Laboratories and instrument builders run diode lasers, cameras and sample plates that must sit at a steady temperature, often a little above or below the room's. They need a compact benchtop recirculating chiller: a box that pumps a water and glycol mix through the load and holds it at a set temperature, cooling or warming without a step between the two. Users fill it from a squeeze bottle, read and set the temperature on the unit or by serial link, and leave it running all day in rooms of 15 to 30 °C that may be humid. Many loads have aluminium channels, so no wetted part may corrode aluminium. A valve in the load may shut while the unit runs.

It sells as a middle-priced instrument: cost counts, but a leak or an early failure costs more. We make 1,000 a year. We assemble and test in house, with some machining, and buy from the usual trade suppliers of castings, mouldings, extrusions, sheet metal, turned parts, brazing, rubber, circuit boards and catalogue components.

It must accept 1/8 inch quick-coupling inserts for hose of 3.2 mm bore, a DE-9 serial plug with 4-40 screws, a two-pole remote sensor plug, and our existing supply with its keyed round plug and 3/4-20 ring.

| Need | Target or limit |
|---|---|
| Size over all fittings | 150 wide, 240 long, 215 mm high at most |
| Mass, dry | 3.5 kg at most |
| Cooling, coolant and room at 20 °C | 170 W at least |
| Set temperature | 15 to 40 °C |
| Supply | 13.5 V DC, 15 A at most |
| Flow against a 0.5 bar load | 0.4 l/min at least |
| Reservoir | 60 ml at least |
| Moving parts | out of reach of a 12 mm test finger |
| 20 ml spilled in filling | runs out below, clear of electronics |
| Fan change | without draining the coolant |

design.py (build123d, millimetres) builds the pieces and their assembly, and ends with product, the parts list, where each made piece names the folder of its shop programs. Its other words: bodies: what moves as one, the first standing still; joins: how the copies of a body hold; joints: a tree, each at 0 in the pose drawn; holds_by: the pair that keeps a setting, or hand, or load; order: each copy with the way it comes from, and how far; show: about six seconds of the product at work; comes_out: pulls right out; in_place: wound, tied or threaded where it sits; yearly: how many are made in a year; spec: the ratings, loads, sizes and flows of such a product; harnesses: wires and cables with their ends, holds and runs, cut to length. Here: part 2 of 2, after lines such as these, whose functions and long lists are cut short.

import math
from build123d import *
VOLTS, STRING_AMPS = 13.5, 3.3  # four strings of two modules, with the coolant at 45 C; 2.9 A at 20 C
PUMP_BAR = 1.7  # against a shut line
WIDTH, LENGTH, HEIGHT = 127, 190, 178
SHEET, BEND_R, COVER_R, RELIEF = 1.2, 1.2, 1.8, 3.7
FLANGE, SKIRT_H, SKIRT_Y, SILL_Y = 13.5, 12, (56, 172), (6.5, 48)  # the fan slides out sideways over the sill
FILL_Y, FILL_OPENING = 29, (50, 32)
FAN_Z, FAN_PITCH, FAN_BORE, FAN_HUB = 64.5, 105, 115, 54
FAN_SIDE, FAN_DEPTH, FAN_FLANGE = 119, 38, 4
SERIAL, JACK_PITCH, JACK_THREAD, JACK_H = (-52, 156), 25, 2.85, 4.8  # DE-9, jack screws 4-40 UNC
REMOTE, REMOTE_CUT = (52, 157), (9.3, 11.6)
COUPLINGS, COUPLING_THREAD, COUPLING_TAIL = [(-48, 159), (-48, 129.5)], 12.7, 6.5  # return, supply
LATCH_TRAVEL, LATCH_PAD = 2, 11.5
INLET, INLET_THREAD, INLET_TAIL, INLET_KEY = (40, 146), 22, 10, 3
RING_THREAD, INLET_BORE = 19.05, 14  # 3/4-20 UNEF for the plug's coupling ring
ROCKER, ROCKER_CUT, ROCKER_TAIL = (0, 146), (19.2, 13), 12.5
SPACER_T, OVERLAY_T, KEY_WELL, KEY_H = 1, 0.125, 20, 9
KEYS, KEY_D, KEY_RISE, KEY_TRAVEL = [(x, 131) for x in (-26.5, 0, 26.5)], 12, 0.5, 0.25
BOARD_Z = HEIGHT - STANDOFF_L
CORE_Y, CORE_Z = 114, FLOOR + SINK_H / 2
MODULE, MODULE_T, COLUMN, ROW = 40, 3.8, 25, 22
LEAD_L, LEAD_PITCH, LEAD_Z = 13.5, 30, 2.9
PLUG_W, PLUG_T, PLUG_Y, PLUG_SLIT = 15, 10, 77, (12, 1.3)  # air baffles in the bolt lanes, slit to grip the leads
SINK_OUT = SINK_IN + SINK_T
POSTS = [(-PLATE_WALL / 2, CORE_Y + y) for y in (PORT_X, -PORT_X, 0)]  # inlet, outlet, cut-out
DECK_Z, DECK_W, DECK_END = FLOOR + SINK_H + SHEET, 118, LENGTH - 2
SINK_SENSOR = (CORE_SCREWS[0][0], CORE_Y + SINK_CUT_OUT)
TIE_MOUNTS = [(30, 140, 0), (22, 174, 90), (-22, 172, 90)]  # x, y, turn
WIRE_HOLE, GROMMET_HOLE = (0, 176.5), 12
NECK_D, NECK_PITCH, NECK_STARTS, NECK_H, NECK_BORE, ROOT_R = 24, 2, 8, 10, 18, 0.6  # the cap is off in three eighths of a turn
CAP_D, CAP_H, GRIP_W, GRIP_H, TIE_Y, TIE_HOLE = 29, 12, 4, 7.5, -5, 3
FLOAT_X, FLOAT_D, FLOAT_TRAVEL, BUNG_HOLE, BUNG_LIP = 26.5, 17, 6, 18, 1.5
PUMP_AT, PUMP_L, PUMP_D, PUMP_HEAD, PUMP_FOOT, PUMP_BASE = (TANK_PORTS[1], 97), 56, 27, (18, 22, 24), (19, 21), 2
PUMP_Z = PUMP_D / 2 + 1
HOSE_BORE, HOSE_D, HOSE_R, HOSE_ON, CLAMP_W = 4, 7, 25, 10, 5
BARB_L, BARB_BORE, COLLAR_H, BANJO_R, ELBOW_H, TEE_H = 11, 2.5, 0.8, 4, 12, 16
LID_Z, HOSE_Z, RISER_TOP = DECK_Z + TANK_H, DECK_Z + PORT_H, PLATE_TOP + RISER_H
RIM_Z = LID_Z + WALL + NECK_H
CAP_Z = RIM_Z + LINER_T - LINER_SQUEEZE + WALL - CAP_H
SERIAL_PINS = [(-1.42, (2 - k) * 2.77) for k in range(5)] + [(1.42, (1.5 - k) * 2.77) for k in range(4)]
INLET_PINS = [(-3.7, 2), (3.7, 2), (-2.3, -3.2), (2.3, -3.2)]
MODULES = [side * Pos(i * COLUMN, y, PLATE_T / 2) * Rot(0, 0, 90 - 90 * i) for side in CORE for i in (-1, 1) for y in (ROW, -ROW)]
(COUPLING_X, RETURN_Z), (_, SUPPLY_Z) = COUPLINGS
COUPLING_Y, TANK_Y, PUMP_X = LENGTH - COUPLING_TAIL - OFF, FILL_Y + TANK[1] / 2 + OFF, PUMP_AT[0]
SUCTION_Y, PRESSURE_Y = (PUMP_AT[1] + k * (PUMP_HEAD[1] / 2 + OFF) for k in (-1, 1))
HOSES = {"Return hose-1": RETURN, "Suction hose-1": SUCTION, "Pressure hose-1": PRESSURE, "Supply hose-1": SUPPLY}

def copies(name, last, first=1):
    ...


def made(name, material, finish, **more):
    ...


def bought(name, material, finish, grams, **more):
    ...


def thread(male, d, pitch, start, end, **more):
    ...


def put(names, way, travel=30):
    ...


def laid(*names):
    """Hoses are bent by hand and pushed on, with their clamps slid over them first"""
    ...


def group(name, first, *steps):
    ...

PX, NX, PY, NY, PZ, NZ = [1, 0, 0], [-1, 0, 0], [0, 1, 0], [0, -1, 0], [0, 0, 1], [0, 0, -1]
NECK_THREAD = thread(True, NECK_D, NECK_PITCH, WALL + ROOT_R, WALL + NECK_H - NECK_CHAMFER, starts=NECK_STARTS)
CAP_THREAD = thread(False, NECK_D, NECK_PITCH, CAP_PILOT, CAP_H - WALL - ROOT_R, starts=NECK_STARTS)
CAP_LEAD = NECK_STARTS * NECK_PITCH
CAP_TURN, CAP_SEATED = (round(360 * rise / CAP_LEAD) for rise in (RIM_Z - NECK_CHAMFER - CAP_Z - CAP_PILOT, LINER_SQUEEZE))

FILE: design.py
BLUE, SHEET_ALLOY, BAR_ALLOY, FIN_ALLOY = "#0c14c0 paint", "aluminium 5052-H32", "aluminium 6061-T6", "aluminium 1050-H14"
BRAZING_SHEET = "aluminium 3003 brazing sheet"
FAN = "axial fan 119 x 119 x 38, 12 V 8.6 W, 240 m3/h"
COUPLING = "valved quick coupling socket 1/8 inch, panel mount, 4 mm barb, latch 12 N"
LEVEL = "reed float switch M8, PP, 50 V 0.5 A"
SWITCH = "rocker switch 21 x 15, cut-out 19.2 x 13, 1-pole, 20 A 14 V DC, 3 N"
KEY = "tactile switch 6 x 6 x 9, surface mount, 2.6 N"
DSUB = "D-sub DE-9 socket, solder cups, 4-40 inserts"
BOARD_COPY = "Controller board-1"
BARBED = ["Coupling-1", "Tank-1", "Tank-1", "Pump-1", "Pump-1", "Inlet elbow-1", "Outlet tee-1", "Coupling-2"]


def board_end(ref):
    """The housing of J2 goes on after its wires have passed the grommet."""
    return {"board": BOARD_COPY, "ref": ref, "fitted_in_place": ref == "J2"}


def wire_end(copy, at, out, by="lead", **more):
    return {"on": copy, "by": by, "at": list(at), "out": out, **more}


def tie(k, along):
    return {"tie": f"Tie mount-{k}", "at": [*TIE_MOUNTS[k - 1][:2], DECK_Z + 6.5], "along": along}


def dressed(*via, **more):
    return {"via": list(via), "dressed": True, **more}


def lane(side, row, out):
    """Hold in a slit of the plug in one of the four bolt lanes."""
    return {"by": f"Lane plug-{2 - side + (row > 0)}", "at": [side * (SINK_OUT + out), PLUG_Y, CORE_Z + row * ROW], "along": PY}


def module_lead(k, pole):
    """The plus (1) or minus (-1) lead of a module, where its place puts it."""
    tip = (MODULES[k] * Pos(MODULE / 2 + LEAD_L, pole * LEAD_PITCH / 2, LEAD_Z)).position
    return wire_end(f"Peltier module-{k + 1}", [round(v, 2) for v in tip], PY if tip.Y > CORE_Y else NY)


def module_harnesses():
    """Four strings of two, each entered by a plus lead; the front ones are wired through the bolt lanes, away from the fan."""
    ends, wires = {"board": board_end("J2")}, []
    holds = {"tie": tie(2, PX), "upper": {"at": [0, 180, 114], "along": NZ}, "lower": {"at": [0, 180, 52], "along": NZ}}
    runs = [["lower", 64, "upper", 38, [1, WIRE_HOLE[1], DECK_Z], "tie"],
            {"via": ["tie", 250, [48, 166, 133], [53, 138, 137], [38, 119, 146], [8, 115, 146], [-9, 103, 150], [-12, 78, 155], [2, 62, 158], [40, 60, 162], "board"], "cover": "ties"}]
    for n, pair in enumerate(((1, 0), (2, 3), (5, 4), (6, 7)), 1):
        for k, pole, net, pin, colour in zip(pair, (1, -1), (f"STRING_{n}", "TEC_B"), (4 + n, n), ("red", "black")):
            x, y, z = (ends.setdefault(f"m{k}", module_lead(k, pole)))["at"]
            side, row, fork = 1 if x > 0 else -1, *((1, "upper") if z > CORE_Z else (-1, "lower"))
            wires.append([net, f"board.{pin}", f"m{k}.1", f"AWG20 PTFE {colour}", STRING_AMPS])
            if y > CORE_Y:
                runs.append([fork, 22 if row > 0 else 32, f"m{k}"])
            else:
                lane_x, _, lane_z = holds.setdefault(f"lane{k}", lane(side, row, 11))["at"]
                runs += [[fork, 140 if row > 0 else 132, [lane_x, 172, lane_z], f"lane{k}"],
                         dressed(f"lane{k}", 51, [lane_x, 52, lane_z], [x, 52, z], f"m{k}")]
        link = {"a": module_lead(pair[0], -1), "b": module_lead(pair[1], 1)}  # their two leads, spliced
        yield {"name": f"Module link {n}", "after": CORE_BUILT, "ends": link, "runs": [["a", 22, [x, y + math.copysign(5, y - CORE_Y), CORE_Z], "b"]],
               "wires": [[f"SERIES_{n}", "a.1", "b.1", "AWG20 PTFE black", STRING_AMPS]]}
    yield {"name": "Modules", "after": WIRED, "ends": ends, "holds": holds, "runs": runs, "wires": wires}


CORE_BUILT, WIRED = "Lane plug-4", "Guard nut-4"
INLET_Y, SERIAL_Y = LENGTH - INLET_TAIL, SHEET + 6.3
# Each lead ends in a loop that lets the cover lift clear and lie on its side by the chassis, still plugged
HARNESSES = [
    *module_harnesses(),
    {"name": "Power", "after": WIRED,
     "ends": {"board": board_end("J1"),
              "inlet": wire_end("DC inlet-1", (INLET[0], INLET_Y, INLET[1]), NY, "solder",
                                pins={str(k): [INLET[0] - x, INLET_Y, INLET[1] + z] for k, (x, z) in enumerate(INLET_PINS, 1)}),
              "switch": wire_end("Power switch-1", (ROCKER[0] - 3.5, LENGTH - ROCKER_TAIL - 1, ROCKER[1]), NY, "spade 4.8", row=NX, pitch=7)},
     "holds": {"fork": {"at": [30, 152, 133], "along": NY}, "tie": tie(1, NY)},
     "runs": [["inlet", 35, "fork", 12, "tie"], ["switch", 50, [10, 157, 146], [24, 164, 140], "fork"],
              dressed("tie", 286, [30, 124, 134], [14, 124, 146], [-8, 138, 146], [-55, 136, 141], [-55, 84, 150], [-44, 56, 162], [27, 56, 164], "board", cover="ties")],
     "wires": [*[["DC_IN", f"inlet.{k}", "switch.1", "AWG18 silicone red", 7.5] for k in (1, 3)],
               *[["VRAW", "switch.2", f"board.{k}", "AWG18 silicone red", 7.5] for k in (1, 2)],
               *[["GND", f"inlet.{a}", f"board.{b}", "AWG18 silicone black", 7.5] for a, b in ((2, 3), (4, 4))]]},
    {"name": "Fan", "after": WIRED, "ends": {"board": board_end("J5"), "fan": wire_end("Fan frame-1", (-45, SHEET + FAN_DEPTH, 109.5), PY)},
     "holds": {"lane": lane(-1, 1, 37), "tie": tie(3, NX)},
     "runs": [["fan", 54, [-50, 48, 102], [-54, 56, 87], "lane", 190, [-54, 172, 87], [-30, 183, 106], [-2, WIRE_HOLE[1], DECK_Z], "tie",
               250, [-34, 156, 136], [-28, 125, 140], [-22, 100, 141], [-50, 82, 143], [-52, 58, 142], [-10, 55, 142], [14, 62, 148], "board"]],
     "wires": [["FAN_12V", "board.1", "fan.1", "AWG24 red", 0.8], ["GND", "board.2", "fan.2", "AWG24 blue", 0.8]]},
    {"name": "Pump", "after": WIRED,
     "ends": {"board": board_end("J7"), "pump": wire_end("Pump-1", (PUMP_X + 40, PUMP_AT[1] - PUMP_D / 2, DECK_Z + PUMP_Z), NY)},
     "runs": [["pump", 225, [56, 60, 141], [57, 20, 143], [45, 16, 146], [44, 52, 147], [20, 56, 152], [-6, 62, 151], [4, 74, 163], "board"]],
     "wires": [["PUMP_12V", "board.1", "pump.1", "AWG26 red", 0.9], ["GND", "board.2", "pump.2", "AWG26 black", 0.9], ["TACHO", "board.3", "pump.3", "AWG26 yellow", 0.01]]},
    {"name": "Level", "after": WIRED, "ends": {"board": board_end("J6"), "reed": wire_end("Level switch-1", (FLOAT_X, FILL_Y, LID_Z + 9), PZ)},
     "runs": [dressed("reed", 212, [FLOAT_X, FILL_Y, 172], [30, 50, 173], [-29, 50, 173], [-29, 10, 173], [-35, 10, 165], [-34, 44, 167], [-27, 62, 169], "board")],
     "wires": [["LEVEL", "board.1", "reed.1", "AWG26 black", 0.01], ["GND", "board.2", "reed.2", "AWG26 black", 0.01]]},
    {"name": "Remote sensor", "after": WIRED,
     "ends": {"board": board_end("J8"), "socket": wire_end("Remote socket-1", (REMOTE[0], 8, REMOTE[1]), PY, row=PX, pitch=4)},  # on crimped pins
     "runs": [dressed("socket", 229, [54, 62, 157], [56, 62, 171], [54, 20, 171], [40, 20, 171], [40, 58, 173], [-5, 60, 172], "board")],
     "wires": [["REMOTE", "board.1", "socket.1", "AWG26 white", 0.01], ["GND", "board.3", "socket.2", "AWG26 black", 0.01]]},
    {"name": "Sensors", "after": WIRED,  # the two cut-outs lie in series
     "ends": {"board": board_end("J9"), "ntc": wire_end("Thermistor-1", (*POSTS[1], RISER_TOP + TEE_H + 7), PZ),
              "plate": wire_end("Thermal cut-out-1", (*POSTS[2], RISER_TOP + 4), PZ), "sink": wire_end("Sink cut-out-1", (*SINK_SENSOR, DECK_Z + 7), PZ)},
     "holds": {"pair": {"at": [-13, 106, 141], "along": NY}, "fork": {"at": [-18, 72, 147], "along": NY}},
     "runs": [["sink", 31, "pair", 36, "fork"], ["plate", 22, "pair"], ["ntc", 36, [-8, 82, 158], [-18, 82, 151], "fork"],
              {"via": ["fork", 215, [-8, 64, 143], [36, 62, 143], [42, 76, 149], [20, 72, 153], [-20, 62, 150], [-24, 66, 160], "board"], "cover": "ties"}],
     "wires": [["COOLANT", "board.1", "ntc.1", "AWG26 white", 0.01], ["GND", "board.2", "ntc.2", "AWG26 black", 0.01],
               ["TRIP", "board.3", "plate.1", "AWG26 orange", 0.01], ["TRIP_LINK", "plate.2", "sink.1", "AWG26 orange", 0.01],
               ["GND", "board.4", "sink.2", "AWG26 black", 0.01]]},
    {"name": "Serial", "after": WIRED,
     "ends": {"board": board_end("J4"), "socket": wire_end("Serial insert-1", (SERIAL[0], SERIAL_Y, SERIAL[1]), PY, "solder",
                                                          pins={str(k): [SERIAL[0] + x, SERIAL_Y, SERIAL[1] + z] for k, (x, z) in enumerate(SERIAL_PINS, 1)})},
     "runs": [dressed("socket", 213, [-52, 30, 156], [-57, 76, 159], [-57, 76, 171], [-54, 20, 171], [-40, 20, 171], [-39, 62, 170], "board", cover="ties")],
     "wires": [[net, f"board.{k}", f"socket.{pin}", f"AWG26 {colour}", 0.1] for k, (net, pin, colour) in enumerate(
         (("ALARM_A", 1, "brown"), ("TX", 2, "red"), ("GND", 5, "black"), ("RX", 3, "orange"), ("ALARM_B", 6, "blue")), 1)]},
]


def act(name, grip, at, by, curve, source="usual", **what):
    if "joint" in what:
        what |= {"from": curve[0][0], "to": curve[-1][0]}
    if grip:
        what["grip"] = grip
    return {"act": name, **what, "at": list(at), "hold": "Chassis-1", "by": by, "curve": curve, "source": source}


CAP_GRIP, CAP_SEAL = (GRIP_W / 2, FILL_Y + 8, CAP_Z + CAP_H + GRIP_H / 2), ["Cap liner-1", "Tank lid-1"]
LATCHES = ("return latch", "supply latch")
ACTS = [
    act("lift and carry", "Cover-1", (WIDTH / 2, LENGTH / 2, 120), ["weight"], [[0, 0], [2, 28], [100, 28]], "worked", mate="hands"),
    act("plug in a coupling insert", None, (COUPLING_X, LENGTH + 13, RETURN_Z), ["valve springs", "O-ring of the insert"],
        [[0, 0], [4, 8], [8, 20], [11, 30], [12, 22]], mate="coupling plug, diameter 7.9 mm"),
    act("screw cap open", "Cap-1", CAP_GRIP, [CAP_SEAL], [[0, 100], [CAP_SEATED, 10], [CAP_TURN, 5]], "worked", joint="cap"),
    act("fill the tank", None, (0, FILL_Y, RIM_Z), ["wall of the bottle"], [[0, 0], [15, 15]], mate="squeeze bottle, spout diameter 6 mm"),
    act("screw cap shut", "Cap-1", CAP_GRIP, [CAP_SEAL], [[CAP_TURN, 5], [CAP_SEATED, 10], [0, 240]], "worked", joint="cap"),
    act("plug in the supply", None, (INLET[0], LENGTH + 13, INLET[1]), ["contact springs of the plug"],
        [[0, 0], [3, 2], [5, 20], [10, 14]], mate="DC power plug with three keys and a coupling ring, diameter 13.8 mm"),
    act("switch on", "Rocker-1", (ROCKER[0] - 6, LENGTH + 4.5, ROCKER[1]), ["Power switch-1"], [[0, 0], [8, 3], [12, 0], [20, 0]], joint="power"),
    act("key press", "Key button-2", (*KEYS[1], BOARD_Z + KEY_H), ["Key switch-2", "stretch of the overlay"], [[0, 0], [0.15, 2.7], [0.2, 1.7], [KEY_TRAVEL, 3]], joint="down key"),
    *[act(f"press the {name} to uncouple", f"Coupling latch-{k}", (x + LATCH_PAD + 0.8, LENGTH + 7, z), [f"Coupling-{k}"], [[0, 6], [LATCH_TRAVEL, 12]], joint=name)
      for k, (name, (x, z)) in enumerate(zip(LATCHES, COUPLINGS), 1)],
]

product = {
    "name": "Thermoelectric recirculating chiller",
    "yearly": 1000,
    "pieces": {
        **made("Chassis", SHEET_ALLOY, BLUE),
        **made("Cover", SHEET_ALLOY, BLUE),
        **made("Deck", SHEET_ALLOY, "aluminium"),
        **made("Rating label", "PET", "#dcdae6 plastic"),
        **made("Warning label", "PET", "#f0cc14 plastic"),
        **made("Keypad spacer", "PET", "clear"),
        **made("Keypad overlay", "PET", "#262a78 plastic"),
        **made("Key pad", "rubber PU", "#c4d4f0 plastic"),
        **made("Controller board", "FR4", "green plastic"),
        **made("Cold plate", BAR_ALLOY, "aluminium"),
        **made("Cold plate lid", BAR_ALLOY, "aluminium"),
        **made("Coolant fin", BRAZING_SHEET, "aluminium"),
        **made("Port riser", BAR_ALLOY, "aluminium"),
        **made("Drilled sink base", BAR_ALLOY, "aluminium"),
        **made("Tapped sink base", BAR_ALLOY, "aluminium"),
        **made("Air fin", FIN_ALLOY, "aluminium"),
        **made("Foam template", "foam", "dark grey foam"),
        **made("Foam jacket", "foam", "dark grey foam"),
        **made("Foam bridge", "foam", "dark grey foam"),
        **made("Lane plug", "foam", "dark grey foam"),
        **made("Tank", "PP", "white plastic"),
        **made("Tank lid", "PP", "white plastic", threads=NECK_THREAD),
        **made("Cap", "PP", "#f0cc14 plastic", threads=CAP_THREAD),
        **made("Cap liner", "foam", "white foam"),
        "Fan frame": bought(FAN, "PBT-GF30", "black plastic", 160),
        "Fan rotor": bought(FAN, "PA6-GF30", "black plastic", 110),
        "Fan foil": bought(FAN, "PET", "#dcdae6 plastic", 0.3),
        "Finger guard": bought("wire finger guard 120 mm, 8 rings", "steel", "chrome", 45),
        "Peltier module": bought("Peltier module 40 x 40 x 3.8, 127 couples, 7 A type, lapped, sealed, run at 6.5 V 19 W", "alumina", "white ceramic", 24),
        "Thermistor": bought("NTC thermistor probe 10k, M5, with bonded EPDM seal", "stainless steel 316", "stainless steel", 4, threads=thread(True, 5, 0.8, 0, -5)),
        "Thermal cut-out": bought("bimetal thermal cut-out 65 C, opens on rise, potted probe, M4 stud", "aluminium", "aluminium", 4, threads=thread(True, 4, 0.7, 0, -6)),
        "Sink cut-out": bought("bimetal thermal cut-out 70 C, opens on rise, potted, M4 stud", "aluminium", "aluminium", 3, threads=thread(True, 4, 0.7, 0, -7)),
        "Inlet elbow": bought("swivel elbow M5 x 4 mm barb, with EPDM seals", "stainless steel 316", "stainless steel", 5, threads=thread(True, 5, 0.8, 0, -4.5)),
        "Outlet tee": bought("swivel tee M5 x 4 mm barb x M5 female, with EPDM seals", "stainless steel 316", "stainless steel", 6,
                             threads=thread(True, 5, 0.8, 0, -4.5) + thread(False, 5, 0.8, TEE_H, TEE_H - 7)),
        "Pump": bought("magnet-drive gear pump, brushless 12 V 10 W, 0.45 l/min at 1 bar, 1.7 bar at most", "PPS-GF40", "black plastic", 150),
        "Level switch": bought(LEVEL, "PP", "white plastic", 4, threads=thread(True, 8, 1.25, 0, 9)),
        "Float": bought(LEVEL, "PP", "white plastic", 1.2),
        "Level gasket": bought("compression grommet for an M8 float switch, 18 mm hole, EPDM", "rubber EPDM", "black rubber", 1.5),
        "Level nut": bought("plastic nut M8", "PP", "white plastic", 0.4, threads=thread(False, 8, 1.25, 0, 4)),
        "Pull tie": bought("cable tie 2.5 x 100, nylon, 80 N", "PA66", "white plastic", 0.3, flexible=True),
        **{name[:-2]: bought("EPDM hose 4 x 7, 6 bar, cut to length", "rubber EPDM", "black rubber", 3, tube=HOSE_D) for name in HOSES},
        "Ear clamp": bought("ear hose clamp 8 mm, band 5 x 0.5", "stainless steel 304", "stainless steel", 0.6),
        "Coupling": bought(COUPLING, "acetal (POM)", "white plastic", 8, threads=thread(True, COUPLING_THREAD, 1.06, 0, -COUPLING_TAIL)),
        "Coupling latch": bought(COUPLING, "stainless steel 304", "stainless steel", 2),
        "Coupling nut": bought("panel nut 1/2-24", "stainless steel 304", "stainless steel", 2, threads=thread(False, COUPLING_THREAD, 1.06, 0, 3)),
        "DC inlet": bought("circular plastic DC power inlet socket, keyed, screw coupling, 4 pins, 13 A a pin", "PA66", "black plastic", 12,
                           threads=thread(True, INLET_THREAD, 1, 0, -INLET_TAIL) + thread(True, RING_THREAD, 1.27, 13, 4)),
        "Inlet nut": bought("panel nut M22x1", "PA66", "black plastic", 2, threads=thread(False, INLET_THREAD, 1, 0, 4)),
        "Power switch": bought(SWITCH, "PA66", "black plastic", 3),
        "Rocker": bought(SWITCH, "PA66", "black plastic", 1),
        "Serial socket": bought(DSUB, "steel", "nickel", 5, threads=[
            {"male": False, "d": JACK_THREAD, "pitch": 0.635, "from": [0, y, 0], "to": [0, y, -4]} for y in (-JACK_PITCH / 2, JACK_PITCH / 2)]),
        "Serial insert": bought(DSUB, "PBT-GF30", "black plastic", 2),
        "Jack screw": bought("D-sub jack screw 4-40", "steel", "nickel", 1, threads=thread(True, JACK_THREAD, 0.635, 0, -5)),
        "Remote socket": bought("2-pole panel connector housing for 1.57 mm pins, snap-in", "PA66", "white plastic", 1.5),
        "Display": bought("LCD module 8 x 1, I2C, backlit, 5 V 0.1 W", "glass", "#20261f plastic", 12),
        "Key switch": bought(KEY, "PA6", "black plastic", 0.25),
        "Key button": bought(KEY, "acetal (POM)", "grey plastic", 0.1),
        "Tie mount": bought("adhesive cable tie mount 12.5 x 12.5", "PA66", "white plastic", 0.3),
        "Grommet": bought("rubber grommet for a 12 mm hole, 12 x 8, 1.2 mm panel", "rubber EPDM", "black rubber", 0.7),
        "Guard screw": bought("pan head machine screw M4 x 50, DIN 7985", "stainless steel 304", "stainless steel", 5, threads=thread(True, 4, 0.7, 0, -50)),
        "Toothed washer": bought("toothed lock washer M4, DIN 6797 A", "stainless steel 304", "stainless steel", 0.2),
        "Lock washer": bought("spring lock washer M4, DIN 127 B, 4.1 x 7.6 x 0.9", "stainless steel 304", "stainless steel", 0.2),
        "Outer spring stack": bought("six disc springs DIN 2093, 12 x 4.2 x 0.6, three packs of two, 4.8 high when free, set to 810 N", "spring steel", "zinc steel", 2.8),
        "Middle spring stack": bought("nine disc springs DIN 2093, 12 x 4.2 x 0.6, three packs of three, 6.6 high when free, set to 1670 N", "spring steel", "zinc steel", 4.2),
        "Low clinch nut": bought("self-clinching nut M3, low head 1.0", "stainless steel 304", "stainless steel", 0.3, threads=thread(False, 3, 0.5, 1, -0.9)),
        **{name: {"bought": size, "finish": "stainless steel"} for name, size in {
            "Case screw": "ISO7045 M3x6", "Board screw": "ISO7045 M3x6", "Mount screw": "ISO7045 M3x8",
            "Guard nut": "ISO4032 M4", "Core bolt": "ISO4762 M4x40", "Washer": "ISO7089 M3",
            "Lock nut": "ISO10511 M3", "Clinch nut": "CLINCH M3", "Standoff": "STANDOFF M3x8", "Stud": "STUD M3x15"}.items()},
        "Foot": {"bought": "FOOT 12x3"},
    },
    "bodies": {
        "case": ["Chassis-1"], "rotor": ["Fan rotor-1"], "cap": ["Cap-1", "Cap liner-1", "Pull tie-1"], "float": ["Float-1"], "rocker": ["Rocker-1"],
        "return latch": ["Coupling latch-1"], "supply latch": ["Coupling latch-2"],
        "up key": ["Key button-1"], "down key": ["Key button-2"], "enter key": ["Key button-3"],  # pad and film follow each button
    },
    "joins": [
        *[[name, "Chassis-1", "press"] for name in copies("Low clinch nut", 8)],  # nuts, studs and standoffs clinch: the sheet flows into their groove
        *[[name, "Deck-1", "press"] for name in copies("Clinch nut", 2) + copies("Stud", 4)],
        *[[name, "Cover-1", "press"] for name in copies("Standoff", 5)],
        *[[name, "Cold plate-1", "braze"] for name in ["Cold plate lid-1"] + copies("Coolant fin", 2) + copies("Port riser", 2)],  # filler foil and rings not drawn
        *[[name, "Cold plate lid-1", "braze"] for name in copies("Coolant fin", 2)],
        *[[name, "Drilled sink base-1", "glue"] for name in copies("Air fin", 3) + copies("Lane plug", 2)],  # fins: thermal epoxy
        *[[name, "Tapped sink base-1", "glue"] for name in copies("Air fin", 6, 4) + copies("Lane plug", 4, 3)],
        *[[name, "Chassis-1", "glue"] for name in copies("Foot", 4) + ["Rating label-1"]],
        ["Warning label-1", "Cover-1", "glue"], ["Keypad spacer-1", "Cover-1", "glue"], ["Keypad overlay-1", "Keypad spacer-1", "glue"],
        *[[name, "Keypad overlay-1", "glue"] for name in copies("Key pad", 3)],
        *[[name, "Deck-1", "glue"] for name in copies("Tie mount", 3)],
        ["Tank lid-1", "Tank-1", "weld"],  # ultrasonic, before the float switch goes in
        ["Cap liner-1", "Cap-1", "press"], ["Pull tie-1", "Cap-1", "tie"],  # the liner is sprung in behind the thread
        ["Power switch-1", "Chassis-1", "snap"], ["Remote socket-1", "Chassis-1", "snap"],
        *[[name, "Deck-1", "snap"] for name in copies("Grommet", 4)], ["Level gasket-1", "Tank lid-1", "snap"],
        *[[name, BOARD_COPY, "solder"] for name in copies("Key switch", 3) + ["Display-1"]],
        *[[f"Ear clamp-{k + 1}", list(HOSES)[k // 2], "crimp"] for k in range(8)],
        *[[list(HOSES)[k // 2], name, "press"] for k, name in enumerate(BARBED)],  # stretched over barbs
    ],
    "joints": [
        {"name": "fan", "type": "hinge", "on": "case", "moves": "rotor", "at": [0, SHEET, FAN_Z], "axis": PY},
        {"name": "cap", "type": "screw", "on": "case", "moves": "cap", "at": [0, FILL_Y, CAP_Z], "axis": PZ, "pitch": CAP_LEAD, "starts": NECK_STARTS,
         "range": [0, CAP_TURN], "comes_out": True, "holds_by": CAP_SEAL},
        {"name": "float", "type": "slide", "on": "case", "moves": "float", "at": [FLOAT_X, FILL_Y, LID_Z - 14], "axis": PZ,
         "range": [0, FLOAT_TRAVEL], "holds_by": "load"},
        {"name": "power", "type": "hinge", "on": "case", "moves": "rocker", "at": [ROCKER[0], LENGTH + 1, ROCKER[1]], "axis": PZ, "range": [0, 20]},
        *[{"name": name, "type": "slide", "on": "case", "moves": name, "at": [x, LENGTH + 10.8, z], "axis": NX, "range": [0, LATCH_TRAVEL]}
          for name, (x, z) in zip(LATCHES, COUPLINGS)],
        *[{"name": name, "type": "slide", "on": "case", "moves": name, "at": [x, y, BOARD_Z + 3], "axis": NZ, "range": [0, KEY_TRAVEL]}
          for name, (x, y) in zip(("up key", "down key", "enter key"), KEYS)],
    ],
    "harnesses": HARNESSES,
    "spec": {
        "grams": 2850,  # dry; 3500 at most
        "size": [None, WIDTH + 6, None], "volts": VOLTS, "watts": 200, "bar": PUMP_BAR, "range_c": [10, 45], "meets": ["water", "glycol"],
        "mates": [["Coupling-1", "1/8 inch quick coupling"], ["Serial socket-1", "DE-9"], ["Jack screw-1", "4-40"], ["DC inlet-1", "3/4-20"]],
        "wetted": ["Tank-1", "Tank lid-1", "Cap liner-1", "Level switch-1", "Float-1", "Level gasket-1", "Pump-1", "Cold plate-1", "Cold plate lid-1", "Thermistor-1",
                   "Inlet elbow-1", "Outlet tee-1", *copies("Coolant fin", 2), *copies("Port riser", 2), *copies("Coupling", 2), *HOSES],
        "flows": [{"of": "water", "bar": PUMP_BAR, "in": [PUMP_X, PRESSURE_Y + BARB_L, HOSE_Z], "out": [COUPLING_X, LENGTH + 6, SUPPLY_Z], "bore": 2},
                  {"of": "water", "bar": 0, "in": [COUPLING_X, LENGTH + 6, RETURN_Z], "out": [PUMP_X, SUCTION_Y - BARB_L, HOSE_Z], "bore": 2}],
        "loads": [{"in": "Cold plate-1", "bar": PUMP_BAR}],
        "acts": ACTS,
    },
    "order": [
        group("cold plate", "Cold plate-1", put(copies("Coolant fin", 2), PX), put("Cold plate lid-1", PX), put(copies("Port riser", 2), PZ)),
        group("right sink", "Drilled sink base-1", put(copies("Air fin", 3), PX)),
        # Modules are greased on both faces; the six bolts give 6600 N and press each with 1 MPa
        group("core", "Tapped sink base-1", put(copies("Air fin", 6, 4), NX), put(copies("Peltier module", 8, 5), PX), put("Foam template-2", PX),
              put("@cold plate", PX), put("Thermal cut-out-1", PZ), put("Foam jacket-1", PX), put("Foam jacket-2", PX),
              put(copies("Foam bridge", 2), PX), put(copies("Foam bridge", 4, 3), PX), put("Foam template-1", PX),
              put(copies("Peltier module", 4), PX), put("@right sink", PX),
              put(copies("Outer spring stack", 4) + copies("Middle spring stack", 2), PX, 60), put(copies("Core bolt", 6), PX, 90),
              put(copies("Lane plug", 2), PX, 50), put(copies("Lane plug", 4, 3), NX, 50)),
        {"put": ["Chassis-1"]},  # screws without a spring washer are set with threadlocker
        put(copies("Low clinch nut", 4), NX, 10), put(copies("Low clinch nut", 8, 5), PX, 10),
        put("@core", PZ, 180), put(copies("Mount screw", 4), NZ),
        group("deck", "Deck-1", put(copies("Clinch nut", 2), PY), put(copies("Stud", 4), NZ), put(copies("Grommet", 4), PZ)),
        put("@deck", PZ, 60), put(copies("Mount screw", 6, 5), PZ), put("Sink cut-out-1", PZ), put(copies("Washer", 10, 9), NY), put(copies("Case screw", 10, 9), NY),
        put("Coupling nut-2", PZ, 15), *[put([f"Coupling-{k}", f"Coupling latch-{k}"], PY) for k in (2, 1)], put("Coupling nut-1", NY),  # the lower nut is held in the scupper

        put("DC inlet-1", PY), put("Inlet nut-1", NY), put(["Power switch-1", "Rocker-1"], PY),
        put(["Serial socket-1", "Serial insert-1"], PY, 10), put(copies("Jack screw", 2), NY), put("Remote socket-1", PY, 15),
        group("level switch", "Level gasket-1", put(["Level switch-1", "Float-1"], NZ), put("Level nut-1", PZ)),
        group("tank and pump", "Tank-1", put("Tank lid-1", PZ), put("@level switch", PZ),
              put("Suction hose-1", PY), put(copies("Ear clamp", 4, 3), PY, 40), put("Pump-1", PY)),
        # Tank, pump and the two swivel fittings all go on from above, so their hoses are clamped on at the bench
        put(["Inlet elbow-1", "Outlet tee-1"], PZ), put("Thermistor-1", PZ), put("@tank and pump", PZ, 60),
        *laid("Return hose-1", "Pressure hose-1", "Supply hose-1", *copies("Ear clamp", 2), *copies("Ear clamp", 8, 5)),
        put(copies("Washer", 12, 11), PZ), put(copies("Lock nut", 4), PZ), put(copies("Tie mount", 3), PZ),
        {"put": ["Fan frame-1", "Fan rotor-1", "Fan foil-1"], "path": [[0, FLANGE - 1, 0], [-WIDTH, 0, 0]]},  # it is changed this way with the loop shut
        put(copies("Toothed washer", 4), NY), put("Finger guard-1", NY), put(copies("Lock washer", 4), NY),
        put(copies("Guard screw", 4), NY, 60), put(copies("Guard nut", 4), PY, 10),
        group("board", BOARD_COPY, put("Display-1", PZ), *[put([f"Key switch-{k}", f"Key button-{k}"], PZ) for k in (1, 2, 3)]),
        group("cover", "Cover-1", put(copies("Standoff", 5), PZ), put("@board", NZ, 180), put(copies("Board screw", 5), NZ),
              put("Keypad spacer-1", PZ), put("Keypad overlay-1", PZ), put(copies("Key pad", 3), PZ)),
        put("@cover", PZ, 180),
        put(copies("Washer", 4), PX), put(copies("Case screw", 4), PX), put(copies("Washer", 8, 5), NX), put(copies("Case screw", 8, 5), NX),
        put(copies("Foot", 4), NZ), put("Rating label-1", NY), put("Warning label-1", PZ),
        group("cap", "Cap-1", put("Cap liner-1", NZ), {"put": ["Pull tie-1"], "in_place": "tied"}),
        put("@cap", PZ),
    ],
    "show": [
        {"move": {"cap": CAP_TURN}, "seconds": 1.2}, {"move": {"float": FLOAT_TRAVEL}, "seconds": 0.4}, {"move": {"cap": 0}, "seconds": 1.2},
        {"move": {"power": 20}, "seconds": 0.3}, {"light": True, "seconds": 0.3},
        {"move": {"down key": KEY_TRAVEL}, "seconds": 0.2}, {"move": {"down key": 0}, "seconds": 0.2},
        {"move": {"fan": 2160}, "seconds": 3, "steady": True},
    ],
}
